Hi, I'd like you to take on a cat-eared companion robot for the desk. It's for people who work or study at home and want a voice assistant with a face. It has a round body and a round touch screen at least 40 mm across, which shows its eyes. It should look up at someone sitting about a metre away, eyes roughly 400 mm above the desktop. It wakes to a spoken word from 3 m on either side, even while it's talking, and its answers should be clear at 2 m. It runs on home Wi-Fi, notices a stroke on the head or a shake, and has a small status light. Plan for 20,000 a year at a mid-market price. It's often a gift, so no screws on the side facing the user.

Keep it within 75 mm in every direction and under 90 g. It needs three hours on a charge, from a 5 V, 1.5 A adapter and any standard USB-C cable (plug bodies go up to 12.35 x 6.5 mm). It also has to sit on our turntable base, sold separately, which does the turning and supplies 5 V. That mates in the middle of the underside: four contacts in a row at 2.54 mm, between two magnets 14.4 mm apart. The contact face can't be more than 0.5 mm above whatever the robot stands on.

People will poke it. Tipped 15 degrees any way and let go, it should rock back upright, and a 1 N poke in the middle of the screen shouldn't lift its foot. Setting it down must never switch it on or off. It lives on a dry desk indoors, so no waterproofing. The battery should be replaceable with one ordinary screwdriver.

---

## What a light ball has to withstand

My mass budget is 26 g of mouldings, 14 g of cell, 13 g of display, 9 g of boards, 8 g of loudspeaker and 7 g of small parts: 77 g, or 0.755 N. So little weight makes tipping the hard requirement. The other load cases are a 10 N press with a hand behind the robot, a 10 g shake, and 20 N on the USB plug.

The viewer's eyes are about 370 mm above the face at 1 m, so the face leans back atan(370/1000) = 20 degrees.

## The lens sets the ball, and the ball opens behind it

A nominal 1.85 inch (47 mm) round panel comes with a 55 mm lens. In a 64.5 mm ball, with the face 15 mm ahead of the centre, the lens sits flush inside a rim about 0.9 mm wide.

A one-piece ball loaded through the display window fails. The window is 48.8 mm across and the main board is 57 mm. A left-and-right split would cut through that thin rim. I split the ball parallel to the face, 6.5 mm ahead of centre, which gives a 60.6 mm mouth. Four screws driven from behind close it, so none faces the user. The bosses start 0.1 mm short of their seats, so the seam shuts first.

## Keeping it on its foot

The foot ring is 30.2 mm across. I estimate the centre of mass at 26.5 mm high and 0.9 mm behind the foot's centre. The cell lies low and forward, where it balances the loudspeaker in the back. Mirrored behind the ball's centre, the 14 g cell would move 13.6 mm and take the centre of mass 2.5 mm further back.

On the ring alone, a press F on the middle of the screen tips about the foot's rear edge with F × (28.4 cos 20° − 15.1 sin 20°) = 21.5F N mm. The weight resists with 0.755 × 14.2 = 10.7 N mm, so the foot would lift at 0.5 N, half the target.

- **Ballast:** the 13 g left under the mass limit, placed at the foot, gives only 0.59 N.
- **A wider foot:** about 42 mm across would hold 1 N, but it raises the flat, and the power board above it, by some 4 mm. The cell's carrier is only 2.6 mm above that board.

The ring alone falls short, so the bottom cap and its foot reach out behind in a heel, 14 mm wide and 28 mm from the foot's centre: 0.755 × 27.1 / (28.4 cos 20° − 28 sin 20°) = 1.2 N. The rear shell is notched above it, since the flat stands only 0.4 mm off the table.

The heel's plastic is 1.2 mm thick and stands 9.2 mm out of the notch. Should a whole 10 N press land on its edge, it bears 92 N mm / 3.4 mm³ = 27 MPa, below the 40 MPa or so at which ABS yields. It passes 3.6 mm under the largest USB plug. The heel shows, adds about 0.4 g, and has to be checked for room on the turntable base.

## Hearing while it talks

The rim is narrower than a 1.3 mm sound port, so the microphones go into the ears, 46 mm apart. Each hears through a port, a polyester mesh and a silicone seal squeezed from 1.5 to 1.2 mm.

The bought 3 W box loudspeaker, 30 × 20 × 10 mm, fires out of the back through eight slots. The face has no room for it, and the floor is taken by the connector and the button. A foam gasket, squeezed from 2.5 to 1.7 mm, keeps its sound out of the shell.

Two copper foils inside the crown sense stroking, an inertial sensor feels shaking, and a lamp shines up through a 1 × 1.6 mm opening.

## Boards and energy

One board cannot serve both the face and the underside, because the USB plug and the base connector are level while the display leans. A level power board carries the inlets, charger and switches. The core board lies parallel to the face, with its radio and warm parts on the back, away from the cell. A yoke-shaped board joins the ears.

Usual draw is about 0.2 A, so three hours need 0.6 Ah. I choose a 700 mAh cell. Its 2.1 A peak covers the estimated 1.6 A with radio, card and full volume together. Between cell and display there is 1.9 mm, of which the display's flex takes 0.3 mm; the rest allows for swelling.

## The crowded underside

There is no driven axis in the body. The only piece I make that moves is the power button, which works a 1.6 N switch. It sits 0.5 mm above the table in a finger pocket. Even the robot's whole weight on it would be under half the switch force.

A separate bottom cap carries the button, the connector's nose and the foot. Two screws through the power board draw cap and board together by 0.2 mm and clamp the shell's floor between them. A 20 N push on the plug puts 10 N on each cap boss, 4.5 mm above its root: 45 N mm / 6.1 mm³ = 7 MPa, which ABS carries easily.

## Shapes that come out of a mould

At 20,000 a year, shells, carrier, cap and button are injection moulded in ABS. The nominal shell wall is 1.8 mm. Both shells draw along the face's axis. The opening in the flat needs a slide, and its walls flare by 21 degrees because it lies 20 degrees askew to the slide. The same slide forms the heel's notch. The USB opening's sill falls by the same angle and needs no slide. Tape, gasket, cell pad, mesh and foot ring are die-cut. The seals are moulded silicone, and the boards are etched FR4, machine-placed.

Ribs are 1.0 mm thick at their tips, but draft brings the deep ones under the core board to about 1.3 mm at the wall. I will look for sink marks there in the first shots, and thin the ribs if they show. The two core screw bosses can't wait for that: below their 8 mm pilots they are solid, about 4.3 mm across at the 1.8 mm wall, and would sink. They must be cored deeper before the mould is cut.

## Cables, assembly and service

Three flat cables join the display, yoke and power board to the core board. The cell, loudspeaker and foils have leads with plugs. No cable crosses a moving joint.

1. The foils go into the rear shell, then the power board, the cap with its button, and their two screws.
2. The loudspeaker and core board follow. The cell is plugged in, and its carrier is screwed down. Two screws clamp the core board, and two posts press the loudspeaker onto its gasket.
3. The yoke goes onto its pegs. The display's flex is latched with the face held 35 mm ahead, then the shells close.
4. The foot ring goes on last.

For a new cell, four screws free the face, the display's flex is unlatched, and two more screws free the carrier. The old cell is unplugged and peeled off its pad.

## Check against the brief

- **Size, 75 mm:** met; 64.5 wide, 60.7 high and about 56 mm deep.
- **Mass, 90 g:** met on the 77 g estimate; to be weighed.
- **Screen, 40 mm:** met; 47 mm nominal.
- **Looks up at the user:** met; 20 degrees.
- **Three hours:** to be tested; 0.7 Ah / 0.2 A = 3.5 h before reserve. The spare 0.1 Ah has to cover the charge left at cut-off and the cell's ageing, or the usual draw must come down.
- **Adapter, 1.5 A:** to be tested; estimated draw is 1.3 A at most.
- **USB-C plugs:** met; the relief is 13.2 × 7.2 mm.
- **Turntable base:** met at the connector; contacts and magnets are at the given spacing, nominally at most 0.4 mm above the table. The tolerances of foot and mouldings have to be added up against the 0.1 mm left. Whether the base has room for the heel is to be checked with the buyer; if not, heel or base must change.
- **Rocks back from 15 degrees:** to be tested; it holds on the estimated centre of mass, but backward it relies on the landing. A backward tilt about the heel lifts it 6.1 mm, and going over forward on the return takes 4.5 mm. A landing without bounce leaves at most 26% of the 6.1 mm, or 1.6 mm, even if all the mass lay at the skin. A forward tilt lifts it 3.2 mm, and going over backward takes 11.4 mm. Sideways it is 3.0 mm against 4.0 mm.
- **1 N poke:** met on the estimated centre of mass; 1.2 N with the heel. A firmer press needs a hand behind; what the base's magnets would add isn't known yet.
- **Not switched by setting down:** met on a flat, hard desk, which the button clears by 0.5 mm. On a soft mat or a stray pen it isn't shown, as the hand's push adds to the weight; if a trial there switches it, the button must be sunk deeper.
- **No screws facing the user:** met.
- **Battery with one screwdriver:** met; six cross-head screws, for a small driver whose shaft is under 4.3 mm, since four lie in deep wells. Its tip also reaches the latch of the display's flex, through a notch in the carrier.
- **Wake word at 3 m, also while talking:** to be tested.
- **Speech at 2 m:** to be tested. Volume is halved when the cell falls below 3.65 V, to protect the 3.3 V supply.
- **Wi-Fi:** to be tested. The antenna has only about 5 mm to the nearest foils and leads, less than I would like. If the range falls short, they must move further from it.
- **Stroke and shake sensing, status light:** the foils and the lamp's opening are drawn, while the inertial sensor and the lamp aren't in the model yet; sensitivity and brightness to be tested.
- **Dry desk indoors:** met; the lens tape is open at the bottom and is no water seal.
- **Volume, 20,000 a year:** met; moulded, die-cut and machine-placed parts suit it.
- **Mid-market price:** not costed; parts, moulds and assembly have to be priced before release.

design.py (build123d, millimetres) builds the pieces and their assembly, and ends with product, the parts list, where each made piece names the folder of its shop programs. Its other words: bodies: what moves as one, the first standing still; joins: how the copies of a body hold; joints: a tree, each at 0 in the pose drawn; lifted: off the floor for this move; stops: copies that meet at the end of a range; followers: pushed along until they touch; cables: drawn only; order: each copy with the way it comes from, and how far; show: about six seconds of the product at work; yearly: how many are made in a year; spec: the ratings, loads, sizes and flows of such a product. Part 1 of 2:

FILE: design.py
"""Cat-eared desktop voice companion: a moulded ball with a round touch screen, two microphones, a loudspeaker and a cell."""

import functools
import math

from build123d import *


# Ball. Shells and carrier are built round its centre, with Z out of the face and Y up along it.
BALL_D = 64.5
BALL_R = BALL_D / 2
LEAN = 20  # of the face, backward
FACE_Z = 15
FLAT = 28  # centre to the standing flat
SEAM_Z = 6.5  # the two shells meet in a hairline butt joint
WALL = 1.8
RIB = 1.0
DRAFT = 0.6
FLARE = LEAN + 1  # of level openings, which lie askew to the shell's draw
FIT = 0.1  # play a side round the lens, spigots and keys, and the least edge break
PLAY = 0.2  # a side, where a moulding slides or is located
LEAD_IN = 0.3
ROOT_R = 0.4  # at the roots of ribs and bosses
ROOM_R = BALL_R - WALL
MID_WALL_R = BALL_R - WALL / 2
MOUTH_R, BORE_END_Z = 30.3, -4  # the rear shell's drafted bore, from the seam to where it runs into the inner sphere
LIP_H = 1.6
LIP_EAR_GAP, LIP_FLOOR_GAP = 18, 22  # the lip stops at the ears and at the floor
LAMP_SLOT_W, LAMP_SLOT_Y, LAMP_SLOT_Z, LAMP_SLOT_L = 1, 30, 9.2, 1.6  # the opening in the crown, over the status lamp

# Ears
EAR_ANGLE = 41.5  # either side of the crown
EAR_TIP = 40  # from the ball's centre
EAR_TIP_R = 3.8
EAR_FLANK = 36  # half the angle between the flanks
EAR_FRONT_Z, EAR_FRONT_WEDGE = 9.4, 5  # at the tip, and the slope toward the root
EAR_BACK_Z, EAR_BACK_WEDGE = 5, 14
EAR_DRAFT = 3
EAR_EDGE_R = 1.2
EAR_BLEND_R = 1
EAR_ROOT = 27  # the ear's outline begins inside the ball
EAR_LAND_R = BALL_R - 0.01  # behind each ear the ball keeps its full width, so that the mould draws
PORT_D, PORT_AT = 1.3, 34.8
EAR_WALL = 1.5  # round the front pocket
EAR_POCKET_Z = 7.9
EAR_LEDGE = 2.4  # rear flank, which carries the microphone board
EAR_BACK_WALL = 1.0

# Display, which shows the eyes
LENS_D = 55
LENS_T, LENS_BEVEL = 1.1, 0.4  # the bevel under its edge leads it into the seat
PANEL_D, PANEL_T = 48.2, 2.1  # 1.85 inch round LCD, 360 x 360
DRIVER_W, DRIVER_Y = 13, -26  # the panel's frame round its driver ledge, which keys it in the front shell
TAPE_D, TAPE_W, TAPE_T = 54.8, 3, 0.5
TAPE_GAP = DRIVER_W + 2
LEDGE_T = 2
LEDGE_Z = FACE_Z - LENS_T - TAPE_T
LEDGE_R = TAPE_D / 2 - TAPE_W

# Screws for plastics, and their bosses
SCREW_D, SCREW_HEAD_D, SCREW_HEAD_H = 2, 3.8, 1.66
SHELL_SCREW_L, CORE_SCREW_L, POWER_SCREW_L = 8, 12, 6
PILOT_D, CLEAR_D, BOSS_D, SLEEVE_D = 1.6, 2.3, 4, 4.4
WELL_CIRCLE_R, WELL_ANGLE = 25, 30  # four shell screws, driven from behind
WELL_D, WELL_FLOOR = 4.3, 1.4
WELL_Z, SPIGOT_L, SHELL_PILOT_L = 2, 1, 7.8  # each boss of the front shell is a spigot in its well's end
SHELL_BOSS_Z = WELL_Z + FIT  # the seam shuts first, and the screws then draw the bosses onto their wells
CORE_SCREW_X, CORE_PILOT_L = 22, 8
GUSSET_L, GUSSET_DROP = 11, 2  # across the carrier's sleeves, and how far a boss stands over its rib
POWER_SCREW_X, POWER_SCREW_Y, POWER_PILOT_L = 7.4, -5.6, 5.3
PEG_D, PEG_H, POST_D = 1.2, 1.2, 2.6  # pegs that locate the boards

# Loudspeaker
SPEAKER_Y = 4  # above the USB socket
SPEAKER_L, SPEAKER_W, SPEAKER_T, SPEAKER_R = 30, 20, 10, 3
SPEAKER_Z = -20  # its outlet face
CONE_L, CONE_W, CONE_DEPTH = 20, 10, 1.2
GASKET_L, GASKET_W, GASKET_RIM, GASKET_T = 27, 17, 3, 2.5
GASKET_FITTED, SEAT_W = 1.7, 1.4
GUIDE_L, GUIDE_X, GUIDE_Z = 4, 11, -16.5  # ribs round the box
SLOT_ROWS, SLOT_L, SLOT_W, SLOT_PITCH, SLOT_BRIDGE = 4, 8, 1.3, 2.7, 2.5  # two columns of sound slots in the back

# Cell and carrier: low and forward, where they balance the loudspeaker over the foot
CELL_L, CELL_W, CELL_T, CELL_BOARD_L = 32, 25, 9, 4  # 902530 with its protection
CELL_Y, CELL_ROOM, CELL_LEAD_ROOM = -5, 0.5, 1
PAD_L, PAD_W, PAD_T = 24, 20, 0.5
CARRIER_Z, CARRIER_RIM_Z, CARRIER_FLOOR, CARRIER_R = -1, 8, 1.4, 2
POCKET_L, POCKET_W = CELL_L + CELL_ROOM + CELL_LEAD_ROOM, CELL_W + 2 * CELL_ROOM
CELL_X, CELL_Z = (CELL_ROOM - CELL_LEAD_ROOM) / 2, CARRIER_Z + CARRIER_FLOOR + PAD_T
LEAD_NOTCH_X, LEAD_NOTCH_W, LEAD_NOTCH_H = 13.5, 5, 4
SOCKET_NOTCH_W, SOCKET_NOTCH_H = 14, 5  # lets a tool reach the latch of the display's socket
SPEAKER_POST_X = 13  # two posts pass through the core board and press the loudspeaker onto its gasket

# Core board: sockets on its front; the radio module and all that warms on its back, away from the cell
CORE_Z, CORE_T, CORE_R = -6, 1, 28.5
CORE_BOTTOM, CORE_BOTTOM_W, CORE_CORNER = -15, 19, 26  # straight lower edge, and the slope beside it
CORE_NOTCH_R = 3.45  # the four wells locate it
BOARD_HOLE_D, BOARD_PEG_HOLE_D, BOARD_POST_HOLE_D, BOARD_CORNER_R = 2.2, 1.5, 3.1, 1
CARD_W, CARD_L, CARD_T, CARD_OUT = 11, 15, 0.76, 4  # microSD card, and how far it stands out of its holder
HOLDER_W, HOLDER_L, HOLDER_H, HOLDER_FLOOR = 12, 11.4, 1.42, 0.4

# Power board, level; heights count from the ball's centre
POWER_Z, POWER_T, POWER_R, POWER_W = -22, 1, 20.5, 38
POWER_BACK, POWER_FRONT, POWER_FRONT_W = 20, -16.5, 22
POWER_NOTCH_X, POWER_NOTCH_Y = 17, 5.5  # its rear corners lie between two stops of the shell
POWER_PEG_X, POWER_PEG_Y = 9, 6
RAIL_X, RAIL_END_Z, STOP_H = 15, 0, 1.5

# Microphone board and seals
MIC_T, MIC_BAR_Y = 0.8, 16.8  # the bar's lower edge clears the display's flex
MIC_TONGUE_W, MIC_TONGUE_FROM = 11.2, 28.6
MIC_PEG_SIDE, MIC_PEG_AT, MIC_HOLE_D = 3.9, 31.6, 0.6
MIC_PEG_H = 2.2  # each peg goes on into the front shell, and lines up the halves of its ear
SEAL_D, SEAL_BORE, SEAL_LIP, SEAL_T, SEAL_FITTED = 4.7, 1.6, 0.5, 1.5, 1.2
SEAL_SEAT_D = 4.4  # grips the seal while the front shell is turned over
MESH_D, MESH_T = 4, 0.1
MESH_Z = SEAM_Z + MIC_T + SEAL_FITTED

# Touch foils, under the crown between the ears, 5 mm or more from the antenna
FOIL_W, FOIL_L, FOIL_T, FOIL_Z, FOIL_ANGLE = 12, 6, 0.1, 1.5, 13

# Bottom cap; heights count from the standing flat
REBATE_D, FLOOR_HOLE_D, FLOOR_T, FLOOR_DISH_W = 31.2, 26.8, 3, 0.9
CAP_D, CAP_T, CAP_RIM_H = 30.2, 1.8, 1.1
GATE_FLAT = 0.5  # on the cap's rim, which gives the gate's vestige room in the rebate
KEY_W, KEY_L, KEY_H, KEY_Y = 3, 1.6, 1.1, 13.5  # keeps the cap from turning in the shell
FOOT_W, FOOT_T, FOOT_PROUD = 3, 1, 0.4
HEEL_REACH, HEEL_W, HEEL_R = 28, 14, 3  # behind the foot's centre, against a poke on the screen
BOARD_H = FLAT + POWER_Z  # the power board's underside, on the shell's rails
BASE_DRAW = 0.2  # the screws draw board and cap together by this, which clamps the shell between them
CAP_BOSS_H = BOARD_H - BASE_DRAW
DOCK_L, DOCK_W, DOCK_NOSE_L, DOCK_NOSE_W = 21, 7, 19, 4.4  # magnetic connector
DOCK_PLAY = 0.15  # round its nose
DOCK_NOSE_H = CAP_T + BASE_DRAW  # the draw brings its shoulder onto the cap, which takes the magnets' pull
DOCK_TAIL_D, DOCK_TAIL_L, DOCK_HOLE_D = 0.7, 1.5, 1  # its contacts are soldered through the board
DOCK_PINS, DOCK_PITCH, DOCK_PIN_D = 4, 2.54, 1.5
MAGNET_D, MAGNET_T, MAGNET_X = 3.4, 3, 7.2
BUTTON_Y, BUTTON_D, BUTTON_SUNK, BUTTON_FLANGE_D = -7.3, 4.2, 0.1, 5.8
BUTTON_GUIDE_H, BUTTON_CORE_D, BUTTON_FLOOR = 2.2, 1.4, 1.4
BUTTON_PLAY = BASE_DRAW + 0.15  # the draw takes up its share
FINGER_D = 8  # pocket round the button
PINHOLE_D, PINHOLE_X, PINHOLE_Y = 1.5, 3.5, 7  # under the reset and boot switches
SWITCH_L, SWITCH_W, SWITCH_BODY_H, SWITCH_H = 4.2, 3.2, 1.8, 2.5
PLUNGER_D, SWITCH_TRAVEL = 2.4, 0.2
BUTTON_TRAVEL = BUTTON_PLAY + SWITCH_TRAVEL

# USB Type-C receptacle, with room round the standard's largest overmould, 12.35 x 6.5
USB_W, USB_H, USB_L, USB_SHEET = 8.94, 3.26, 7.35, 0.3
USB_MOUTH_Y = 21.35
USB_OPENING_W, USB_OPENING_H, USB_OPENING_R = 9.4, 3.7, 1.5
USB_RELIEF_W, USB_RELIEF_H, USB_RELIEF_R = 13.2, 7.2, 0.8
USB_WALL, USB_WALL_Y = 1.2, 20.2
USB_Z = POWER_Z + POWER_T + USB_H / 2

# Sockets: flat cable at 0.5 pitch, leads at 1.25 pitch; each opens toward its -Y
FLEX_PITCH, FLEX_H, FLEX_BACK, FLEX_MOUTH, FLEX_SLOT_Z, FLEX_SLOT_L = 0.5, 2, 1.2, -4.4, 0.8, 3
LEAD_PITCH, LEAD_H, LEAD_BACK, LEAD_MOUTH, LEAD_WALL, PLUG_GRIP = 1.25, 3.4, 1.6, -2.6, 0.45, 1.2
PLUG_SIDES, PLUG_TIGHT = 0.85, 0.04
TAB_W, TAB_L, TAB_T, TAB_Y = 1.7, 2.8, 0.25, -0.8  # solder tabs either side of a lead socket
UPRIGHT_W, UPRIGHT_H = 3.4, 5.5  # the display's socket, which opens toward its +Z
SUPPLY_PITCH, SUPPLY_W, SUPPLY_H, SUPPLY_BACK, SUPPLY_MOUTH = 1.5, 8.25, 2, 2.8, -3.3  # the cell's socket
SUPPLY_NOSE_W, SUPPLY_NOSE_H, SUPPLY_NOSE_L, SUPPLY_GRIP_W = 5.4, 1.3, 4.5, 6.8  # its plug
LINK_WAYS, DISPLAY_WAYS, MIC_WAYS = 20, 18, 8
# Their places on the boards as x, y, turn
USB_AT = (0, USB_MOUTH_Y - USB_L / 2, 180)
POWER_LINK_AT, CELL_SOCKET_AT = (0, -13.1, 180), (-13.4, 1, 0)
CORE_LINK_AT, DISPLAY_SOCKET_AT, CORE_MIC_AT = (0, -5.5, 0), (0, 14.2, 0), (-12.6, 10.4, 180)
SPEAKER_SOCKET_AT, FOIL_SOCKET_AT, CARD_AT = (13, -4.6, 0), (13.2, 12, 180), (0, 4, 180)
MIC_SOCKET_AT = (CORE_MIC_AT[0], 21.2, 0)

# Flat cables and leads
FLEX_T, STIFFENER_L = 0.3, 6  # each end of a flat cable stays straight over its stiffener
LINK_BOW_R, LINK_BOW_Y, LINK_BOW_H = 2.4, 5.6, 1.4  # the link cable's slack, over the power board
DISPLAY_FLEX_GAP, DISPLAY_BEND_R, YOKE_RUN_Z = 0.6, 2.5, 2.5
LEAD_D, CELL_LEAD_D, FOIL_LEAD_D, LEAD_BEND_R = 0.8, 0.9, 0.6, 2.8
SPEAKER_LEAD_Y, SPEAKER_LEAD_Z = -14.8, -14
CELL_LEAD_Y, CELL_LEAD_H = -15, 3.4  # where the cell's leads cross the power board

CENTRE_H = FLAT + FOOT_PROUD
LEVEL = Rot(LEAN - 90, 0, 0)  # the table's directions, as the shells see them
EARS = [Rot(0, 0, side * EAR_ANGLE) for side in (1, -1)]
WELL_TURNS = [WELL_ANGLE, 180 - WELL_ANGLE, 180 + WELL_ANGLE, -WELL_ANGLE]
WELLS = [Rot(0, 0, turn) * Pos(WELL_CIRCLE_R, 0) for turn in WELL_TURNS]
CORE_SCREWS = [Rot(0, 0, turn) * Pos(CORE_SCREW_X, 0) for turn in (0, 180)]
POWER_SCREWS = [(side * POWER_SCREW_X, POWER_SCREW_Y) for side in (1, -1)]
POWER_PEGS = [(side * POWER_PEG_X, POWER_PEG_Y) for side in (1, -1)]
SPEAKER_POSTS = [(side * SPEAKER_POST_X, SPEAKER_Y) for side in (1, -1)]
MIC_PEGS = [ear * Pos(-side * MIC_PEG_SIDE, MIC_PEG_AT) * Rot(0, 0, 90 + side * 90) for ear, side in zip(EARS, (1, -1))]
PORTS = [ear * Pos(0, PORT_AT) for ear in EARS]
PINHOLES = [(side * PINHOLE_X, PINHOLE_Y) for side in (1, -1)]
DOCK_PIN_XS = [(k - (DOCK_PINS - 1) / 2) * DOCK_PITCH for k in range(DOCK_PINS)]
ON_FLOOR = (Align.CENTER, Align.CENTER, Align.MIN)


def tan(degrees):
    return math.tan(math.radians(degrees))


def level(height):
    """The level plane at that height over the ball's centre."""
    return Plane(LEVEL * Pos(0, 0, height))


def drafted(d, small_z, large_z, small_edge=0.0, large_edge=0.0):
    """A round boss or core pin along Z, d across at its small end; a boss's tip is chamfered, a pin flares into a lead-in."""
    sense = math.copysign(1, large_z - small_z)
    small, large = d / 2, d / 2 + abs(large_z - small_z) * tan(DRAFT)
    tip = [(small - small_edge, small_z), (small, small_z + sense * small_edge)] if small_edge else [(small, small_z)]
    root = [(large, large_z - sense * large_edge), (large + large_edge, large_z)] if large_edge else [(large, large_z)]
    with BuildPart() as pin:
        with BuildSketch(Plane.XZ):
            with BuildLine():
                Polyline((0, small_z), *tip, *root, (0, large_z), close=True)
            make_face()
        revolve(axis=Axis.Z)
    return pin.part


def pilot(mouth, end):
    """The hole for a thread-forming screw."""
    return drafted(PILOT_D - 2 * abs(end - mouth) * tan(DRAFT), end, mouth, large_edge=LEAD_IN)


def bore_r(z):
    """The radius of the rear shell's drafted bore."""
    end_r = math.sqrt(ROOM_R**2 - BORE_END_Z**2)
    return end_r + (MOUTH_R - end_r) * (z - BORE_END_Z) / (SEAM_Z - BORE_END_Z)


def rib(length, top, foot):
    """A drafted rib along X that rises from foot to top, RIB thick at the top."""
    grown = 2 * abs(top - foot) * tan(DRAFT)
    with BuildPart() as blade:
        with BuildSketch(Plane.XY.offset(foot)):
            Rectangle(length + grown, RIB + grown)
        extrude(amount=top - foot, taper=DRAFT)
    return blade.part


def ear_outline(inset=0.0):
    """The ear's rounded triangle, pointing along Y."""
    tip_r = EAR_TIP_R - inset
    apex = EAR_TIP - EAR_TIP_R + tip_r / math.sin(math.radians(EAR_FLANK))
    half = (apex - EAR_ROOT) * tan(EAR_FLANK)
    with BuildSketch() as outline:
        Polygon((-half, EAR_ROOT), (half, EAR_ROOT), (0, apex), align=None)
        fillet(outline.vertices().sort_by(Axis.Y)[-1], tip_r)
    return outline.sketch


def ear_face(side, inset=0.0):
    """The sloping front (1) or back (-1) of the ear, looking outward."""
    z, wedge = (EAR_FRONT_Z, EAR_FRONT_WEDGE) if side > 0 else (EAR_BACK_Z, EAR_BACK_WEDGE)
    return Plane((0, EAR_TIP, z), z_dir=(0, tan(wedge), side)).offset(-inset)


def ear_pocket(inset, start, end):
    """A drafted pocket of the ear's outline, inset that far at the seam."""
    with BuildPart() as pocket:
        with BuildSketch(Plane.XY.offset(start)):
            add(ear_outline(inset - abs(SEAM_Z - start) * tan(EAR_DRAFT)))
        extrude(amount=end - start, taper=EAR_DRAFT)
    return pocket.part


@functools.cache
def skin(side):
    """The ball with its ears, ahead of the seam (1) or behind it (-1)."""
    with BuildPart() as ear:
        add(ear_pocket(0, SEAM_Z - side * SEAM_Z, SEAM_Z + side * SEAM_Z))
        for face in (1, -1):
            split(bisect_by=ear_face(face), keep=Keep.BOTTOM)
        fillet([e for e in ear.edges() if e.center().Y > EAR_ROOT + 1 and abs(e.center().Z - SEAM_Z) > EAR_EDGE_R], EAR_EDGE_R)
    with BuildPart() as ball:
        Sphere(BALL_R, rotation=(0, 0, -90))
        with Locations(*EARS):
            add(ear.part)
        fillet([e for e in ball.faces().filter_by(GeomType.SPHERE)[0].edges() if e.center().Y > 1], EAR_BLEND_R)
        split(bisect_by=Plane.XY.offset(SEAM_Z), keep=Keep.TOP if side > 0 else Keep.BOTTOM)
    return ball.part


def lamp_blade(side):
    """The steel that forms the crown's opening from the front (1) or from behind (-1). The two pass each other on the opening's floor."""
    start, length = (LAMP_SLOT_Z, FACE_Z - LAMP_SLOT_Z) if side > 0 else (LAMP_SLOT_Z + LAMP_SLOT_L, LAMP_SLOT_Z)
    floor = Plane((0, LAMP_SLOT_Y, LAMP_SLOT_Z), z_dir=(0, 1, tan(EAR_DRAFT)))
    with BuildPart() as blade:
        with BuildSketch(Plane.XY.offset(start)):
            with Locations((0, LAMP_SLOT_Y)):
                Rectangle(LAMP_SLOT_W, 3 * WALL)
        extrude(amount=side * length, taper=-DRAFT)
        split(bisect_by=floor, keep=Keep.TOP if side > 0 else Keep.BOTTOM)
    return blade.part


def make_front_shell():
    lip_z, under_z = SEAM_Z - LIP_H, LEDGE_Z - LEDGE_T
    lip_r = MOUTH_R - PLAY
    seat_r = LENS_D / 2 + FIT
    with BuildPart() as lip:
        add(drafted(2 * (lip_r - LIP_H * tan(DRAFT)), lip_z, SEAM_Z, small_edge=LEAD_IN))
        with BuildSketch(Plane.XY.offset(lip_z)):
            with Locations(*[ear * Pos(0, lip_r) for ear in EARS]):
                Rectangle(LIP_EAR_GAP, LIP_EAR_GAP / 2)
            with Locations((0, -lip_r)):
                Rectangle(LIP_FLOOR_GAP, LIP_FLOOR_GAP / 2)
            with Locations((0, lip_r)):
                Rectangle(3 * LAMP_SLOT_W, 4 * RIB)
        extrude(amount=LIP_H, taper=EAR_DRAFT, mode=Mode.SUBTRACT)
    with BuildPart() as room:
        Sphere(ROOM_R, rotation=(0, 0, -90))
        add(drafted(2 * (lip_r - RIB - (under_z - lip_z) * tan(DRAFT)), under_z, lip_z), mode=Mode.INTERSECT)
        fillet(room.edges().group_by(Axis.Z)[-1], ROOT_R)
    with BuildPart() as bosses:
        with Locations(*WELLS):
            add(drafted(BOSS_D, SHELL_BOSS_Z, under_z, small_edge=LEAD_IN))
            with Locations((BOSS_D * 3 / 4, 0)):
                add(rib(BOSS_D - RIB / 2, SEAM_Z, under_z))
        Sphere(MID_WALL_R, rotation=(0, 0, -90), mode=Mode.INTERSECT)
    with BuildPart() as window:
        add(drafted(2 * LEDGE_R, under_z, LEDGE_Z))
        # The keyway for the panel's frame, with its lead-in
        for z, grown, depth, taper in ((LEDGE_Z, 0, LEDGE_T, 0), (LEDGE_Z, LEAD_IN, LEAD_IN, 45)):
            with BuildSketch(Plane.XY.offset(z)):
                with Locations((0, DRIVER_Y / 2)):
                    RectangleRounded(DRIVER_W + 2 * (FIT + grown), 2 * (PLAY + grown) - DRIVER_Y, LEAD_IN + grown)
            extrude(amount=-depth, taper=taper)
    with BuildPart() as shell:
        add(skin(1))
        split(bisect_by=Plane.XY.offset(FACE_Z), keep=Keep.BOTTOM)
        add(lip.part)
        add(room.part, mode=Mode.SUBTRACT)
        with Locations(*EARS):
            add(ear_pocket(EAR_WALL, SEAM_Z, EAR_POCKET_Z), mode=Mode.SUBTRACT)
        add(bosses.part)
        with Locations(*WELLS):
            add(pilot(SHELL_BOSS_Z, SHELL_BOSS_Z + SHELL_PILOT_L), mode=Mode.SUBTRACT)
        # Lens seat, and the window for the panel and its flex
        add(drafted(2 * seat_r, LEDGE_Z, FACE_Z, large_edge=FIT), mode=Mode.SUBTRACT)
        add(window.part, mode=Mode.SUBTRACT)
        # Microphone ports, with the seats for mesh and seal, and the holes for the rear shell's pegs
        with Locations(*PORTS):
            add(drafted(SEAL_SEAT_D, MESH_Z + MESH_T, EAR_POCKET_Z, large_edge=PLAY), mode=Mode.SUBTRACT)
            add(drafted(PORT_D, MESH_Z + MESH_T, FACE_Z), mode=Mode.SUBTRACT)
        with Locations(*MIC_PEGS):
            add(drafted(PEG_D + 2 * FIT, SEAM_Z + MIC_PEG_H + PLAY, EAR_POCKET_Z, large_edge=PLAY), mode=Mode.SUBTRACT)
        for side in (1, -1):
            add(lamp_blade(side), mode=Mode.SUBTRACT)
    return shell.part


def countersunk(d, low, high):
    """A round step that is d across at low, and narrows upward by the floor opening's flare."""
    with BuildPart() as step:
        with Locations((0, 0, low)):
            Cone(d / 2, d / 2 - (high - low) * tan(FLARE), high - low, align=ON_FLOOR)
    return step.part


def keyway(grown=0.0):
    """The notch in the floor for the cap's key; heights count from the standing flat."""
    with BuildPart() as notch:
        with BuildSketch(Plane.XY.offset(CAP_T)):
            with Locations((0, KEY_Y - KEY_L / 2)):
                Rectangle(KEY_W + 2 * (FIT + grown), 2 * (KEY_L + PLAY + grown))
        extrude(amount=FLOOR_T - CAP_T, taper=DRAFT)
    return notch.part


def heel_outline(grown=0.0):
    """The heel, from the foot's centre out behind."""
    with BuildSketch() as outline:
        with Locations((0, HEEL_REACH / 2)):
            RectangleRounded(HEEL_W + 2 * grown, HEEL_REACH + 2 * grown, HEEL_R + grown)
    return outline.sketch


def floor_opening():
    """The rebate for the bottom cap and its heel, and the hole above it, whose upper edge is broken by a shallow dish."""
    neck_z = FLOOR_T - LEAD_IN
    neck_r = FLOOR_HOLE_D / 2 - (neck_z - CAP_T) * tan(FLARE)
    with BuildPart() as opening:
        add(countersunk(REBATE_D, 0, CAP_T))
        add(countersunk(FLOOR_HOLE_D, CAP_T, neck_z))
        with Locations((0, 0, neck_z)):
            Cone(neck_r, neck_r + FLOOR_DISH_W, LEAD_IN, align=ON_FLOOR)
        with BuildSketch():
            add(heel_outline(2 * PLAY))
        extrude(amount=CAP_T, taper=EAR_DRAFT)
        add(keyway())
    return opening.part.moved(LEVEL * Pos(0, 0, -FLAT))


def usb_plane(y):
    """Square to the USB plug, looking out of the back."""
    return Plane(LEVEL * Pos(0, y, USB_Z) * Rot(-90, 0, 0))


def usb_opening():
    """The hole for the socket's nose, and the relief for the plug. Their sills fall away outward, along the mould's draw."""
    floor_y = USB_WALL_Y + USB_WALL
    with BuildPart() as opening:
        for width, height, r, inner, outer in ((USB_OPENING_W, USB_OPENING_H, USB_OPENING_R, USB_WALL_Y, floor_y),
                                               (USB_RELIEF_W, USB_RELIEF_H, USB_RELIEF_R, floor_y, BALL_R)):
            fall, spread = (outer - inner) * tan(FLARE), 2 * (outer - inner) * tan(2 * DRAFT)
            with BuildSketch(usb_plane(inner)):
                RectangleRounded(width, height, r)
            with BuildSketch(usb_plane(outer)), Locations((0, fall / 2)):
                RectangleRounded(width + spread, height + fall, r)
            loft(ruled=True)
    return opening.part


def sound_slots():
    with BuildPart() as slots:
        with BuildSketch(Plane.XY.offset(-BALL_R)):
            with Locations((0, SPEAKER_Y)), GridLocations(SLOT_L + SLOT_BRIDGE, SLOT_PITCH, 2, SLOT_ROWS):
                SlotOverall(SLOT_L, SLOT_W)
        extrude(amount=SPEAKER_Z + BALL_R - GASKET_FITTED, taper=DRAFT)
    return slots.part


def make_rear_shell():
    foot = -BALL_R
    well_top = WELL_Z + SPIGOT_L
    with BuildPart() as room:
        with BuildSketch(Plane.YZ):
            with BuildLine():
                bore = Polyline((0, -ROOM_R), (0, SEAM_Z), (-MOUTH_R, SEAM_Z), (-bore_r(BORE_END_Z), BORE_END_Z))
                RadiusArc(bore @ 1, bore @ 0, -ROOM_R)
            make_face()
        revolve(axis=Axis.Z)
        split(bisect_by=level(FLOOR_T - FLAT), keep=Keep.TOP)
    with BuildPart() as ear_room:
        add(ear_pocket(EAR_LEDGE, SEAM_Z, 0))
        split(bisect_by=ear_face(-1, EAR_BACK_WALL), keep=Keep.BOTTOM)
    with BuildPart() as lands:
        with BuildSketch():
            with Locations(*EARS):
                add(ear_outline(FIT))
            Circle(EAR_LAND_R, mode=Mode.INTERSECT)
        extrude(amount=SEAM_Z - LEAD_IN)
    with BuildPart() as rails:
        with Locations(*[Pos(side * RAIL_X, -ROOM_R / 2) * Rot(0, 0, 90) for side in (1, -1)]):
            add(rib(ROOM_R, RAIL_END_Z, foot))
        split(bisect_by=level(POWER_Z), keep=Keep.BOTTOM)
    with BuildPart() as stops:
        with Locations(*[Pos(side * (POWER_NOTCH_X + PLAY + FIT + RIB / 2), -ROOM_R / 2) * Rot(0, 0, 90) for side in (1, -1)]):
            add(rib(ROOM_R, CORE_Z, foot))
        split(bisect_by=level(POWER_Z + STOP_H), keep=Keep.BOTTOM)
        split(bisect_by=usb_plane(POWER_NOTCH_Y + PLAY), keep=Keep.TOP)
    with BuildPart() as seat:
        seat_z = SPEAKER_Z - GASKET_FITTED
        grown = (seat_z - foot) * tan(DRAFT)
        middle = (GASKET_L - GASKET_RIM, GASKET_W - GASKET_RIM)
        with BuildSketch(Plane.XY.offset(foot)):
            RectangleRounded(*(size + SEAT_W + 2 * grown for size in middle), SEAT_W + RIB)
        extrude(amount=seat_z - foot, taper=DRAFT)
        with BuildSketch(Plane.XY.offset(seat_z)):
            RectangleRounded(*(size - SEAT_W for size in middle), RIB)
        extrude(amount=foot - seat_z, taper=DRAFT, mode=Mode.SUBTRACT)
    with BuildPart() as guide:
        add(rib(GUIDE_L, GUIDE_Z, foot))
        chamfer(guide.faces().sort_by(Axis.Z)[-1].edges(), LEAD_IN)
    with BuildPart() as bosses:
        with Locations(*WELLS):
            add(drafted(WELL_D + 2 * RIB, well_top, foot, small_edge=LEAD_IN))
        with Locations(*CORE_SCREWS):
            add(drafted(BOSS_D, CORE_Z, foot, small_edge=LEAD_IN))
        with Locations((0, SPEAKER_Y)):
            add(seat.part)
        Sphere(MID_WALL_R, rotation=(0, 0, -90), mode=Mode.INTERSECT)
    with BuildPart() as inside:
        add([rails.part, stops.part])
        with Locations(*WELLS, *CORE_SCREWS), Locations((BOSS_D + RIB, 0)):
            add(rib(2 * BOSS_D - RIB, CORE_Z - GUSSET_DROP, foot))
        # From well to well, under the core board's sides
        with Locations(*[place * Rot(0, 0, 90) for place in CORE_SCREWS]):
            add(rib(2 * WELL_CIRCLE_R * math.sin(math.radians(WELL_ANGLE)), CORE_Z, foot))
        with Locations((0, SPEAKER_Y)):
            side_x, side_y = (size / 2 + PLAY + RIB / 2 for size in (SPEAKER_L, SPEAKER_W))
            with Locations(Pos(side_x, 0) * Rot(0, 0, 90), Pos(-side_x, 0) * Rot(0, 0, 90), (0, side_y), (GUIDE_X, -side_y), (-GUIDE_X, -side_y)):
                add(guide.part)
        # The wall steps in round the USB relief
        with BuildSketch(usb_plane(BALL_R)):
            grown = (BALL_R - USB_WALL_Y) * tan(EAR_DRAFT)
            with Locations((0, USB_WALL)):
                RectangleRounded(USB_RELIEF_W + 2 * (USB_WALL + grown), USB_RELIEF_H + 4 * USB_WALL + 2 * grown, USB_RELIEF_R + USB_WALL)
        extrude(amount=USB_WALL_Y - BALL_R, taper=EAR_DRAFT)
        Sphere(MID_WALL_R, rotation=(0, 0, -90), mode=Mode.INTERSECT)
    with BuildPart() as post:
        with BuildSketch(Plane.XY.offset(SEAM_Z)):
            with Locations((POST_D / 2, 0)):
                SlotCenterToCenter(POST_D, POST_D - LEAD_IN)
        extrude(amount=-SEAM_Z / 2)
    with BuildPart() as pockets:
        with Locations(*EARS):
            add(ear_room.part)
        with Locations(*MIC_PEGS):
            add(post.part, mode=Mode.SUBTRACT)
    with BuildPart() as shell:
        add([skin(-1), lands.part])
        split(bisect_by=level(-FLAT), keep=Keep.TOP)
        add(room.part, mode=Mode.SUBTRACT)
        add(pockets.part, mode=Mode.SUBTRACT)
        add(bosses.part)
        fillet(shell.edges(Select.NEW), ROOT_R)
        add(inside.part)
        with Locations(*MIC_PEGS):
            add(drafted(PEG_D, SEAM_Z + MIC_PEG_H, SEAM_Z, small_edge=LEAD_IN))
        with Locations(*WELLS):
            add(drafted(BOSS_D + 2 * FIT, WELL_Z, well_top, large_edge=PLAY), mode=Mode.SUBTRACT)
            add(drafted(CLEAR_D, WELL_Z - WELL_FLOOR, WELL_Z), mode=Mode.SUBTRACT)
            add(drafted(WELL_D, WELL_Z - WELL_FLOOR, foot), mode=Mode.SUBTRACT)
        with Locations(*CORE_SCREWS):
            add(pilot(CORE_Z, CORE_Z - CORE_PILOT_L), mode=Mode.SUBTRACT)
        add([floor_opening(), usb_opening(), sound_slots()], mode=Mode.SUBTRACT)
    return shell.part


def make_carrier():
    """A tray for the cell. Its sleeves clamp the core board, and its posts press the loudspeaker onto the gasket."""
    floor_z, board_z = CARRIER_Z + CARRIER_FLOOR, CORE_Z + CORE_T
    thick = RIB + 2 * (CARRIER_RIM_Z - floor_z) * tan(DRAFT)
    with BuildPart() as carrier:
        with BuildSketch(Plane.XY.offset(CARRIER_Z)):
            with Locations((0, CELL_Y)):
                RectangleRounded(POCKET_L + 2 * thick, POCKET_W + 2 * thick, CARRIER_R)
        extrude(amount=CARRIER_RIM_Z - CARRIER_Z, taper=DRAFT)
        with BuildSketch(Plane.XY.offset(CARRIER_Z)):
            RectangleRounded(2 * CORE_SCREW_X + SLEEVE_D + 2 * RIB, GUSSET_L + 2 * RIB, CARRIER_R)
        extrude(amount=CARRIER_FLOOR, taper=DRAFT)
        with Locations(*SPEAKER_POSTS):
            add(drafted(POST_D, SPEAKER_Z + SPEAKER_T, CARRIER_Z, small_edge=LEAD_IN))
        fillet(carrier.faces().sort_by_distance((0, CELL_Y, CARRIER_Z))[0].inner_wires().edges(), ROOT_R)
        with Locations(*CORE_SCREWS):
            add(drafted(SLEEVE_D, board_z, CARRIER_Z))
            with Locations(Rot(0, 0, 90)):
                add(rib(GUSSET_L, board_z, CARRIER_Z))
        # A foot on the core board, which also keeps the memory card in
        with Locations((-CARD_AT[0], CARD_AT[1] - HOLDER_L / 2 - CARD_OUT - LEAD_IN - RIB / 2)):
            add(rib(CARD_W, board_z, CARRIER_Z))
        with BuildSketch(Plane.XY.offset(CARRIER_RIM_Z)):
            with Locations((0, CELL_Y)):
                RectangleRounded(POCKET_L + thick - RIB, POCKET_W + thick - RIB, CARRIER_R - RIB)
        extrude(amount=floor_z - CARRIER_RIM_Z, taper=DRAFT, mode=Mode.SUBTRACT)
        fillet(carrier.edges(Select.LAST).group_by(Axis.Z)[0], ROOT_R)
        for x, side, width, depth in ((LEAD_NOTCH_X, -1, LEAD_NOTCH_W, LEAD_NOTCH_H), (0, 1, SOCKET_NOTCH_W, SOCKET_NOTCH_H)):
            with BuildSketch(Plane.XY.offset(CARRIER_RIM_Z)):
                with Locations((x, CELL_Y + side * POCKET_W / 2)):
                    Rectangle(width, 4 * RIB)
            extrude(amount=-depth, taper=EAR_DRAFT, mode=Mode.SUBTRACT)
        with Locations(*CORE_SCREWS):
            add(drafted(CLEAR_D, board_z, floor_z, large_edge=FIT), mode=Mode.SUBTRACT)
    return carrier.part


def make_bottom_cap():
    foot_seat = FOOT_T - FOOT_PROUD
    bore_d = BUTTON_D + 2 * PLAY
    with BuildPart() as heel:
        with BuildSketch(Plane.XY.offset(foot_seat)):
            add(heel_outline())
        extrude(amount=CAP_T - foot_seat, taper=DRAFT)
        chamfer(heel.edges().group_by(Axis.Z)[-1], LEAD_IN)
    with BuildPart() as cap:
        add(drafted(CAP_D, CAP_RIM_H, foot_seat))
        add(countersunk(CAP_D, CAP_RIM_H, CAP_T))
        split(bisect_by=Plane((CAP_D / 2 - GATE_FLAT, 0, foot_seat), z_dir=(1, 0, tan(DRAFT))), keep=Keep.BOTTOM)
        add(drafted(CAP_D - 2 * (FOOT_W + PLAY), 0, foot_seat))
        with Locations(*POWER_SCREWS):
            add(drafted(BOSS_D, CAP_BOSS_H, CAP_T, small_edge=FIT))
        with Locations(*POWER_PEGS):
            add(drafted(POST_D, CAP_BOSS_H, CAP_T))
            add(drafted(PEG_D, BOARD_H + PEG_H, CAP_BOSS_H, small_edge=LEAD_IN))
        with Locations((0, BUTTON_Y)):
            add(drafted(bore_d + 2 * RIB, BUTTON_GUIDE_H, CAP_T))
        plate = cap.faces().filter_by(Plane.XY).sort_by_distance((0, 0, CAP_T))[0]
        fillet(plate.inner_wires().edges(), ROOT_R / 2)
        with BuildSketch(Plane.XY.offset(CAP_T)):
            with Locations((0, KEY_Y)):
                Rectangle(KEY_W, KEY_L)
        extrude(amount=KEY_H, taper=DRAFT)
        chamfer(cap.edges(Select.LAST).group_by(Axis.Z)[-1], LEAD_IN)
        add(heel.part)
        with Locations(*POWER_SCREWS):
            add(pilot(CAP_BOSS_H, CAP_BOSS_H - POWER_PILOT_L), mode=Mode.SUBTRACT)
        with Locations((0, BUTTON_Y)):
            add(drafted(FINGER_D, foot_seat, 0), mode=Mode.SUBTRACT)
            add(drafted(bore_d, foot_seat, BUTTON_GUIDE_H, large_edge=FIT), mode=Mode.SUBTRACT)
        with Locations(*PINHOLES):
            add(drafted(PINHOLE_D, 0, CAP_T), mode=Mode.SUBTRACT)
        with BuildSketch(Plane.XY.offset(CAP_T)):
            SlotOverall(DOCK_NOSE_L + 2 * DOCK_PLAY, DOCK_NOSE_W + 2 * DOCK_PLAY)
        extrude(amount=-CAP_T, taper=DRAFT, mode=Mode.SUBTRACT)
    return cap.part


def make_power_button():
    """Its flange keeps it in the cap and pushes the switch's plunger, whose own stop ends the stroke."""
    top = BOARD_H - SWITCH_H - BUTTON_PLAY
    with BuildPart() as button:
        add(drafted(BUTTON_D, BUTTON_SUNK, BUTTON_GUIDE_H, small_edge=LEAD_IN))
        add(drafted(BUTTON_FLANGE_D, top, BUTTON_GUIDE_H))
        add(drafted(BUTTON_CORE_D, BUTTON_SUNK + BUTTON_FLOOR, top), mode=Mode.SUBTRACT)
    return button.part


def make_core_board():
    with BuildPart() as board:
        with BuildSketch():
            Circle(CORE_R)
            rise = (CORE_R - CORE_BOTTOM_W / 2) * tan(CORE_CORNER)
            half = [(CORE_BOTTOM_W / 2, CORE_BOTTOM), (CORE_R, CORE_BOTTOM + rise), (CORE_R + 1, CORE_R + 1)]
            Polygon(*half, *[(-x, y) for x, y in half[::-1]], align=None, mode=Mode.INTERSECT)
            with Locations(*WELLS):
                Circle(CORE_NOTCH_R, mode=Mode.SUBTRACT)
                with Locations((CORE_NOTCH_R, 0)):
                    Rectangle(2 * CORE_NOTCH_R, 2 * CORE_NOTCH_R, mode=Mode.SUBTRACT)
            with Locations(*CORE_SCREWS):
                Circle(BOARD_HOLE_D / 2, mode=Mode.SUBTRACT)
            with Locations(*SPEAKER_POSTS):
                Circle(BOARD_POST_HOLE_D / 2, mode=Mode.SUBTRACT)
        extrude(amount=CORE_T)
    return board.part


def make_power_board():
    with BuildPart() as board:
        with BuildSketch() as outline:
            Circle(POWER_R)
            half = [(POWER_FRONT_W / 2, POWER_FRONT), (POWER_W / 2, POWER_FRONT + (POWER_W - POWER_FRONT_W) / 2),
                    (POWER_W / 2, POWER_NOTCH_Y), (POWER_NOTCH_X, POWER_NOTCH_Y), (POWER_NOTCH_X, POWER_BACK)]
            Polygon(*half, *[(-x, y) for x, y in half[::-1]], align=None, mode=Mode.INTERSECT)
            fillet([v for v in outline.vertices() if abs(v.Y - POWER_NOTCH_Y) < FIT], BOARD_CORNER_R / 2)
            with Locations(*POWER_SCREWS):
                Circle(BOARD_HOLE_D / 2, mode=Mode.SUBTRACT)
            with Locations(*POWER_PEGS):
                Circle(BOARD_PEG_HOLE_D / 2, mode=Mode.SUBTRACT)
            with Locations(*[(x, 0) for x in DOCK_PIN_XS]):
                Circle(DOCK_HOLE_D / 2, mode=Mode.SUBTRACT)
        extrude(amount=POWER_T)
    return board.part


def make_microphone_board():
    """A yoke from ear to ear."""
    inner, outer = ((EARS[1] * Pos(side * MIC_TONGUE_W / 2, MIC_TONGUE_FROM)).position for side in (-1, 1))
    half = [(outer.X - outer.Y + MIC_BAR_Y, MIC_BAR_Y), (outer.X, outer.Y), (inner.X, inner.Y)]
    with BuildSketch() as tongue:
        add(ear_outline(EAR_WALL + PLAY))
        with Locations((0, MIC_TONGUE_FROM)):
            Rectangle(MIC_TONGUE_W, EAR_TIP, align=(Align.CENTER, Align.MIN), mode=Mode.INTERSECT)
    with BuildPart() as board:
        with BuildSketch() as outline:
            Polygon(*half, *[(-x, y) for x, y in half[::-1]], align=None)
            with Locations(*EARS):
                add(tongue.sketch)
            fillet([v for v in outline.vertices() if abs(v.Y - inner.Y) < FIT], BOARD_CORNER_R)
            with Locations(*MIC_PEGS):
                Circle(BOARD_PEG_HOLE_D / 2, mode=Mode.SUBTRACT)
            with Locations(*PORTS):
                Circle(MIC_HOLE_D / 2, mode=Mode.SUBTRACT)
        extrude(amount=MIC_T)
    return board.part


def make_microphone_seal():
    """Its flat back sits in the ear, and its lip is squeezed onto the board round the sound hole."""
    with BuildPart() as seal:
        with BuildSketch(Plane.XZ):
            with BuildLine():
                bore, rim, shoulder = SEAL_BORE / 2, SEAL_D / 2, SEAL_T / 2
                Polyline((bore + LEAD_IN, 0), (bore + LEAD_IN + SEAL_LIP, 0), (rim, shoulder), (rim, SEAL_T), (bore, SEAL_T), (bore, shoulder), close=True)
            make_face()
        revolve(axis=Axis.Z)
    return seal.part


def make_dust_mesh():
    with BuildPart() as mesh:
        Cylinder(MESH_D / 2, MESH_T, align=ON_FLOOR)
    return mesh.part


def make_lens_tape():
    with BuildPart() as tape:
        with BuildSketch():
            Circle(TAPE_D / 2)
            Circle(TAPE_D / 2 - TAPE_W, mode=Mode.SUBTRACT)
            with Locations((0, -TAPE_D / 2)):
                Rectangle(TAPE_GAP, TAPE_GAP, mode=Mode.SUBTRACT)
        extrude(amount=TAPE_T)
    return tape.part


def make_speaker_gasket():
    with BuildPart() as gasket:
        with BuildSketch():
            RectangleRounded(GASKET_L, GASKET_W, GASKET_RIM + 0.5)
            RectangleRounded(GASKET_L - 2 * GASKET_RIM, GASKET_W - 2 * GASKET_RIM, 0.5, mode=Mode.SUBTRACT)
        extrude(amount=GASKET_T)
    return gasket.part


def make_cell_pad():
    with BuildPart() as pad:
        with BuildSketch():
            RectangleRounded(PAD_L, PAD_W, CARRIER_R)
        extrude(amount=PAD_T)
    return pad.part


def make_foot_ring():
    with BuildPart() as foot:
        with BuildSketch():
            Circle(CAP_D / 2)
            add(heel_outline())
            Circle(CAP_D / 2 - FOOT_W, mode=Mode.SUBTRACT)
        extrude(amount=FOOT_T)
    return foot.part


# Bought parts


def make_lens():
    with BuildPart() as lens:
        Cylinder(LENS_D / 2, LENS_T, align=ON_FLOOR)
        chamfer(lens.edges().group_by(Axis.Z)[-1], FIT)
        chamfer(lens.edges().group_by(Axis.Z)[0], LENS_BEVEL)
    return lens.part


def make_lcd_panel():
    with BuildPart() as panel:
        with BuildSketch():
            Circle(PANEL_D / 2)
            with Locations((0, DRIVER_Y / 2)):
                RectangleRounded(DRIVER_W, -DRIVER_Y, 0.5)
        extrude(amount=-PANEL_T)
    return panel.part


def make_speaker_box():
    """The outlet is at Z = 0 and looks toward -Z."""
    with BuildPart() as box:
        with BuildSketch():
            RectangleRounded(SPEAKER_L, SPEAKER_W, SPEAKER_R)
        extrude(amount=SPEAKER_T)
        chamfer(box.edges().group_by(Axis.Z)[0] + box.edges().group_by(Axis.Z)[-1], LEAD_IN)
        with BuildSketch():
            SlotOverall(CONE_L, CONE_W)
        extrude(amount=CONE_DEPTH, mode=Mode.SUBTRACT)
    return box.part


def make_speaker_cone():
    with BuildPart() as cone:
        with BuildSketch(Plane.XY.offset(CONE_DEPTH)):
            SlotOverall(CONE_L - 1, CONE_W - 1)
        extrude(amount=-CONE_DEPTH * 2 / 3, taper=60)
    return cone.part


def make_cell():
    with BuildPart() as cell:
        with Locations((CELL_BOARD_L / 2, 0)):
            Box(CELL_L - CELL_BOARD_L, CELL_W, CELL_T, align=ON_FLOOR)
        fillet(cell.edges().filter_by(Axis.X), 2)
        fillet(cell.faces().sort_by(Axis.X)[-1].edges(), 1)
    return cell.part


def make_cell_protection():
    with BuildPart() as board:
        with Locations(((CELL_BOARD_L - CELL_L) / 2, 0, CELL_T / 2)):
            Box(CELL_BOARD_L, CELL_W - 2, CELL_T / 2)
        fillet(board.faces().sort_by(Axis.X)[0].edges(), 0.5)
    return board.part


def make_touch_foil():
    """As it lies against the inside of the crown."""
    with BuildPart() as foil:
        with BuildSketch(Plane.YZ):
            Polygon(*[(inset - bore_r(z), z) for inset, z in ((0, SEAM_Z), (0, BORE_END_Z), (FOIL_T, BORE_END_Z), (FOIL_T, SEAM_Z))], align=None)
        revolve(axis=Axis.Z)
        with BuildSketch(Plane.XZ):
            with Locations((0, FOIL_Z)):
                RectangleRounded(FOIL_W, FOIL_L, 1.5)
        extrude(amount=-BALL_R, mode=Mode.INTERSECT)
    return foil.part


def make_dock_housing():
    with BuildPart() as housing:
        with BuildSketch():
            SlotOverall(DOCK_NOSE_L, DOCK_NOSE_W)
        extrude(amount=DOCK_NOSE_H)
        chamfer(housing.edges().group_by(Axis.Z)[0], 2 * FIT)
        with BuildSketch(Plane.XY.offset(DOCK_NOSE_H)):
            SlotOverall(DOCK_L, DOCK_W)
        extrude(amount=BOARD_H - DOCK_NOSE_H)
        with Locations((MAGNET_X, 0), (-MAGNET_X, 0)):
            Cylinder((MAGNET_D + FIT) / 2, MAGNET_T, align=ON_FLOOR, mode=Mode.SUBTRACT)
        with Locations(*[(x, 0) for x in DOCK_PIN_XS]):
            Cylinder(DOCK_PIN_D / 2, BOARD_H, align=ON_FLOOR, mode=Mode.SUBTRACT)
    return housing.part


def make_dock_magnet():
    with BuildPart() as magnet:
        Cylinder(MAGNET_D / 2, MAGNET_T, align=ON_FLOOR)
    return magnet.part


def make_dock_contact():
    with BuildPart() as contact:
        Cylinder(DOCK_PIN_D / 2, BOARD_H, align=ON_FLOOR)
        Cylinder(DOCK_TAIL_D / 2, BOARD_H + DOCK_TAIL_L, align=ON_FLOOR)
    return contact.part


def make_switch_body():
    with BuildPart() as body:
        Box(SWITCH_L, SWITCH_W, SWITCH_BODY_H, align=ON_FLOOR)
        with Locations((0, 0, SWITCH_BODY_H / 2 - SWITCH_TRAVEL)):
            Cylinder(PLUNGER_D / 2 + 0.05, SWITCH_H, align=ON_FLOOR, mode=Mode.SUBTRACT)
    return body.part


def make_switch_plunger():
    with BuildPart() as plunger:
        with Locations((0, 0, SWITCH_BODY_H / 2)):
            Cylinder(PLUNGER_D / 2, SWITCH_H - SWITCH_BODY_H / 2, align=ON_FLOOR)
    return plunger.part


def make_usb_socket():
    # Four legs of its shell are soldered into slots of the board and take the plug's force; they are left undrawn
    mouth = Plane.XZ.offset(USB_L / 2)
    with BuildPart() as socket:
        with BuildSketch(mouth), Locations((0, USB_H / 2)):
            RectangleRounded(USB_W, USB_H, USB_H / 2 - FIT)
        extrude(amount=-USB_L)
        with BuildSketch(mouth), Locations((0, USB_H / 2)):
            SlotOverall(USB_W - 2 * USB_SHEET, 2.56)
        extrude(amount=-6.2, mode=Mode.SUBTRACT)
        with BuildSketch(mouth.offset(-6.2)), Locations((0, USB_H / 2)):
            Rectangle(6.69, 0.7)  # the tongue
        extrude(amount=4.45)
    return socket.part


def make_flex_socket(ways):
    width = (ways + 1) * FLEX_PITCH
    with BuildPart() as socket:
        with Locations((0, (FLEX_BACK + FLEX_MOUTH) / 2)):
            Box(width + 2.6, FLEX_BACK - FLEX_MOUTH, FLEX_H, align=ON_FLOOR)
        chamfer(socket.faces().sort_by(Axis.Z)[-1].edges().sort_by(Axis.Y)[0], 0.5)  # the latch's edge
        with Locations((0, FLEX_MOUTH + FLEX_SLOT_L / 2, FLEX_SLOT_Z)):
            Box(width + FIT, FLEX_SLOT_L, 0.5, mode=Mode.SUBTRACT)
    return socket.part


def make_upright_socket(ways):
    width = (ways + 1) * FLEX_PITCH
    with BuildPart() as socket:
        Box(width + 2.6, UPRIGHT_W, UPRIGHT_H, align=ON_FLOOR)
        chamfer(socket.faces().sort_by(Axis.Z)[-1].edges().sort_by(Axis.Y)[0], 0.5)  # the latch's edge
        with Locations((0, 0, UPRIGHT_H - FLEX_SLOT_L)):
            Box(width + FIT, 0.5, FLEX_SLOT_L, align=ON_FLOOR, mode=Mode.SUBTRACT)
    return socket.part


def make_card_holder():
    """It opens toward its +Y."""
    with BuildPart() as holder:
        Box(HOLDER_W, HOLDER_L, HOLDER_H, align=ON_FLOOR)
        with Locations((0, (HOLDER_L - CARD_L) / 2 + CARD_OUT, HOLDER_FLOOR)):
            Box(CARD_W + FIT, CARD_L, CARD_T, align=ON_FLOOR, mode=Mode.SUBTRACT)
    return holder.part


def make_memory_card():
    with BuildPart() as card:
        with BuildSketch():
            RectangleRounded(CARD_W, CARD_L, 0.8)
        extrude(amount=CARD_T)
    return card.part

def supply_section(tight=0.0):
    """The nose of the cell's plug, with the rib that keys it."""
    with BuildSketch() as section:
        with Locations((0, SUPPLY_H / 2)):
            Rectangle(SUPPLY_NOSE_W + tight, SUPPLY_NOSE_H + tight)
        with Locations((0, (SUPPLY_H + SUPPLY_NOSE_H) / 2)):
            Rectangle(SUPPLY_PITCH, 2 * FIT)
    return section.sketch


def make_supply_socket():
    with BuildPart() as socket:
        with Locations((0, (SUPPLY_BACK + SUPPLY_MOUTH) / 2)):
            Box(SUPPLY_W, SUPPLY_BACK - SUPPLY_MOUTH, SUPPLY_H, align=ON_FLOOR)
        with BuildSketch(Plane.XZ.offset(-SUPPLY_MOUTH)):
            add(supply_section())
        extrude(amount=-SUPPLY_NOSE_L, mode=Mode.SUBTRACT)
    return socket.part


def make_supply_plug():
    with BuildPart() as plug:
        with BuildSketch(Plane.XZ.offset(-SUPPLY_MOUTH)):
            add(supply_section(PLUG_TIGHT))
        extrude(amount=-SUPPLY_NOSE_L)
        with Locations((0, SUPPLY_MOUTH - PLUG_GRIP / 2, SUPPLY_H / 2)):
            Box(SUPPLY_GRIP_W, PLUG_GRIP, SUPPLY_H - 2 * FIT)
    return plug.part


def plug_section(ways, tight=0.0):
    """The plug's nose, with the rib that keys it."""
    with BuildSketch() as section:
        with Locations((0, LEAD_H / 2)):
            Rectangle(ways * LEAD_PITCH + PLUG_SIDES + tight, LEAD_H - 2 * (LEAD_WALL + FIT) + tight)
        with Locations((0, LEAD_H - LEAD_WALL - FIT)):
            Rectangle(LEAD_PITCH, 0.4)
    return section.sketch


def make_lead_socket(ways):
    width = ways * LEAD_PITCH + PLUG_SIDES + 2 * LEAD_WALL
    with BuildPart() as socket:
        with Locations((0, (LEAD_BACK + LEAD_MOUTH) / 2)):
            Box(width, LEAD_BACK - LEAD_MOUTH, LEAD_H, align=ON_FLOOR)
        with Locations((0, TAB_Y)):
            Box(width + 2 * TAB_W, TAB_L, TAB_T, align=ON_FLOOR)
        with BuildSketch(Plane.XZ.offset(-LEAD_MOUTH)):
            add(plug_section(ways))
        extrude(amount=LEAD_MOUTH - LEAD_BACK + 1, mode=Mode.SUBTRACT)
    return socket.part


def make_lead_plug(ways):
    with BuildPart() as plug:
        with BuildSketch(Plane.XZ.offset(-LEAD_MOUTH)):
            add(plug_section(ways, PLUG_TIGHT))
        extrude(amount=LEAD_MOUTH - LEAD_BACK + 1)
        with Locations((0, LEAD_MOUTH - PLUG_GRIP / 2, LEAD_H / 2)):
            Box(ways * LEAD_PITCH + PLUG_SIDES + 2 * LEAD_WALL, PLUG_GRIP, LEAD_H - LEAD_WALL)
    return plug.part


def make_screw(length):
    r, head_r = SCREW_D / 2, SCREW_HEAD_D / 2
    with BuildPart() as screw:
        with BuildSketch(Plane.XZ):
            with BuildLine():
                Polyline((0, -length), (0.2, -length), (r, 1.6 - length), (r, 0), (head_r, 0), (head_r, 0.96), (1.3, SCREW_HEAD_H), (0, SCREW_HEAD_H), close=True)
            make_face()
        revolve(axis=Axis.Z)
        with Locations((0, 0, SCREW_HEAD_H)):
            Box(2, 0.45, 1.8, mode=Mode.SUBTRACT)
            Box(0.45, 2, 1.8, mode=Mode.SUBTRACT)
    return screw.part


# Places in the product
CENTRE = Pos(0, 0, CENTRE_H)
HEAD = CENTRE * Rot(90 - LEAN, 0, 0)
CAP = Pos(0, 0, FOOT_PROUD)
POWER = CENTRE * Pos(0, 0, POWER_Z)
CORE = HEAD * Pos(0, 0, CORE_Z + CORE_T) * Rot(0, 180, 0)  # its chips face the back
MIC = HEAD * Pos(0, 0, SEAM_Z + MIC_T) * Rot(0, 180, 0)  # its microphones face the back
SPEAKER = HEAD * Pos(0, SPEAKER_Y, SPEAKER_Z)
CELL = HEAD * Pos(CELL_X, CELL_Y, CELL_Z) * Rot(0, 0, 180)
DISPLAY = HEAD * Pos(0, 0, FACE_Z - LENS_T)


def on_top(board, thickness, at):
    return board * Pos(*at[:2], thickness) * Rot(0, 0, at[2])


def underneath(board, at):
    return board * Pos(*at[:2]) * Rot(0, 0, at[2]) * Rot(0, 180, 0)


SWITCH = underneath(POWER, (0, BUTTON_Y, 0))
POWER_LINK, CORE_LINK = on_top(POWER, POWER_T, POWER_LINK_AT), on_top(CORE, CORE_T, CORE_LINK_AT)
CORE_MIC, MIC_SOCKET = underneath(CORE, CORE_MIC_AT), underneath(MIC, MIC_SOCKET_AT)
DISPLAY_SOCKET, CARD_HOLDER = underneath(CORE, DISPLAY_SOCKET_AT), underneath(CORE, CARD_AT)
CELL_SOCKET = on_top(POWER, POWER_T, CELL_SOCKET_AT)
SPEAKER_SOCKET, FOIL_SOCKET = underneath(CORE, SPEAKER_SOCKET_AT), underneath(CORE, FOIL_SOCKET_AT)
FOILS = [HEAD * Rot(0, 0, side * FOIL_ANGLE) for side in (1, -1)]

if __name__ == "__main__":
    assembly = Compound(children=[
        HEAD * make_rear_shell(),  # Rear shell-1
        HEAD * make_front_shell(),  # Front shell-1
        HEAD * make_carrier(),  # Carrier-1
        CAP * make_bottom_cap(),  # Bottom cap-1
        CAP * Pos(0, BUTTON_Y) * make_power_button(),  # Power button-1
        Pos(0, 0, 0) * make_foot_ring(),  # Foot ring-1
        DISPLAY * make_lens(),  # Display lens-1
        DISPLAY * make_lcd_panel(),  # Display panel-1
        HEAD * Pos(0, 0, LEDGE_Z) * make_lens_tape(),  # Lens tape-1
        CORE * make_core_board(),  # Core board-1
        POWER * make_power_board(),  # Power board-1
        MIC * make_microphone_board(),  # Microphone board-1
        *[HEAD * port * Pos(0, 0, MESH_Z - SEAL_T) * make_microphone_seal() for port in PORTS],  # Microphone seal
        *[HEAD * port * Pos(0, 0, MESH_Z) * make_dust_mesh() for port in PORTS],  # Dust mesh
        SPEAKER * make_speaker_box(),  # Speaker box-1
        SPEAKER * make_speaker_cone(),  # Speaker cone-1
        SPEAKER * Pos(0, 0, -GASKET_T) * make_speaker_gasket(),  # Speaker gasket-1
        CELL * make_cell(),  # Cell-1
        CELL * make_cell_protection(),  # Cell protection-1
        CELL * Pos(CELL_BOARD_L / 2, 0, -PAD_T) * make_cell_pad(),  # Cell pad-1
        *[place * make_touch_foil() for place in FOILS],  # Touch foil
        CAP * make_dock_housing(),  # Dock connector-1
        *[CAP * Pos(side * MAGNET_X, 0) * make_dock_magnet() for side in (1, -1)],  # Dock magnet
        *[CAP * Pos(x, 0) * make_dock_contact() for x in DOCK_PIN_XS],  # Dock contact
        SWITCH * make_switch_body(),  # Power switch-1
        SWITCH * make_switch_plunger(),  # Switch plunger-1
        on_top(POWER, POWER_T, USB_AT) * make_usb_socket(),  # USB socket-1
        *[place * make_flex_socket(LINK_WAYS) for place in (POWER_LINK, CORE_LINK)],  # Link socket
        *[place * make_flex_socket(MIC_WAYS) for place in (CORE_MIC, MIC_SOCKET)],  # Yoke socket
        DISPLAY_SOCKET * make_upright_socket(DISPLAY_WAYS),  # Flex socket-1
        CARD_HOLDER * make_card_holder(),  # Card holder-1
        CARD_HOLDER * Pos(0, (HOLDER_L - CARD_L) / 2 + CARD_OUT, HOLDER_FLOOR) * make_memory_card(),  # Memory card-1
        CELL_SOCKET * make_supply_socket(),  # Supply socket-1
        CELL_SOCKET * make_supply_plug(),  # Supply plug-1
        *[place * make_lead_socket(2) for place in (SPEAKER_SOCKET, FOIL_SOCKET)],  # Lead socket
        *[place * make_lead_plug(2) for place in (SPEAKER_SOCKET, FOIL_SOCKET)],  # Lead plug
        *[HEAD * well * Pos(0, 0, WELL_Z - WELL_FLOOR) * Rot(180, 0, 0) * make_screw(SHELL_SCREW_L) for well in WELLS],  # Shell screw
        *[HEAD * place * Pos(0, 0, CARRIER_Z + CARRIER_FLOOR) * make_screw(CORE_SCREW_L) for place in CORE_SCREWS],  # Core screw
        *[POWER * Pos(*place, POWER_T) * make_screw(POWER_SCREW_L) for place in POWER_SCREWS],  # Base screw
    ])


def spot(place, *point):
    """A point of that place, in the product."""
    return list((place * Pos(*point)).position)


def way(place, *direction):
    """A direction of that place, in the product."""
    return list(((place * Pos(*direction)).position - place.position).normalized())


def through(place, point, direction):
    return ["body", spot(place, *point), way(place, *direction)]


def flex_end(socket, x, sense):
    """A core of a flat cable along its stiffener, coming out of its socket (-1) or going in (1)."""
    tip = FLEX_MOUTH + FLEX_SLOT_L
    return [through(socket, (x, y, FLEX_SLOT_Z), (0, sense, 0)) for y in (tip - STIFFENER_L, tip)[::sense]]


def plug_end(socket, x):
    return through(socket, (x, LEAD_MOUTH - PLUG_GRIP, LEAD_H / 2), (0, 1, 0))


def link_way(x):
    """30 mm long: back along the power board, and in a bow that gives the slack for latching, up to the core board's back."""
    low = POWER_T + LINK_BOW_H
    return [
        *flex_end(POWER_LINK, x, -1),
        *[through(POWER, (-x, y, low), (0, 1, 0)) for y in (-DOCK_PITCH / 2, LINK_BOW_Y - LINK_BOW_R / 2)],
        through(POWER, (-x, LINK_BOW_Y, low + LINK_BOW_R / 2), (0, 0, 1)),
        *flex_end(CORE_LINK, x, 1),
    ]
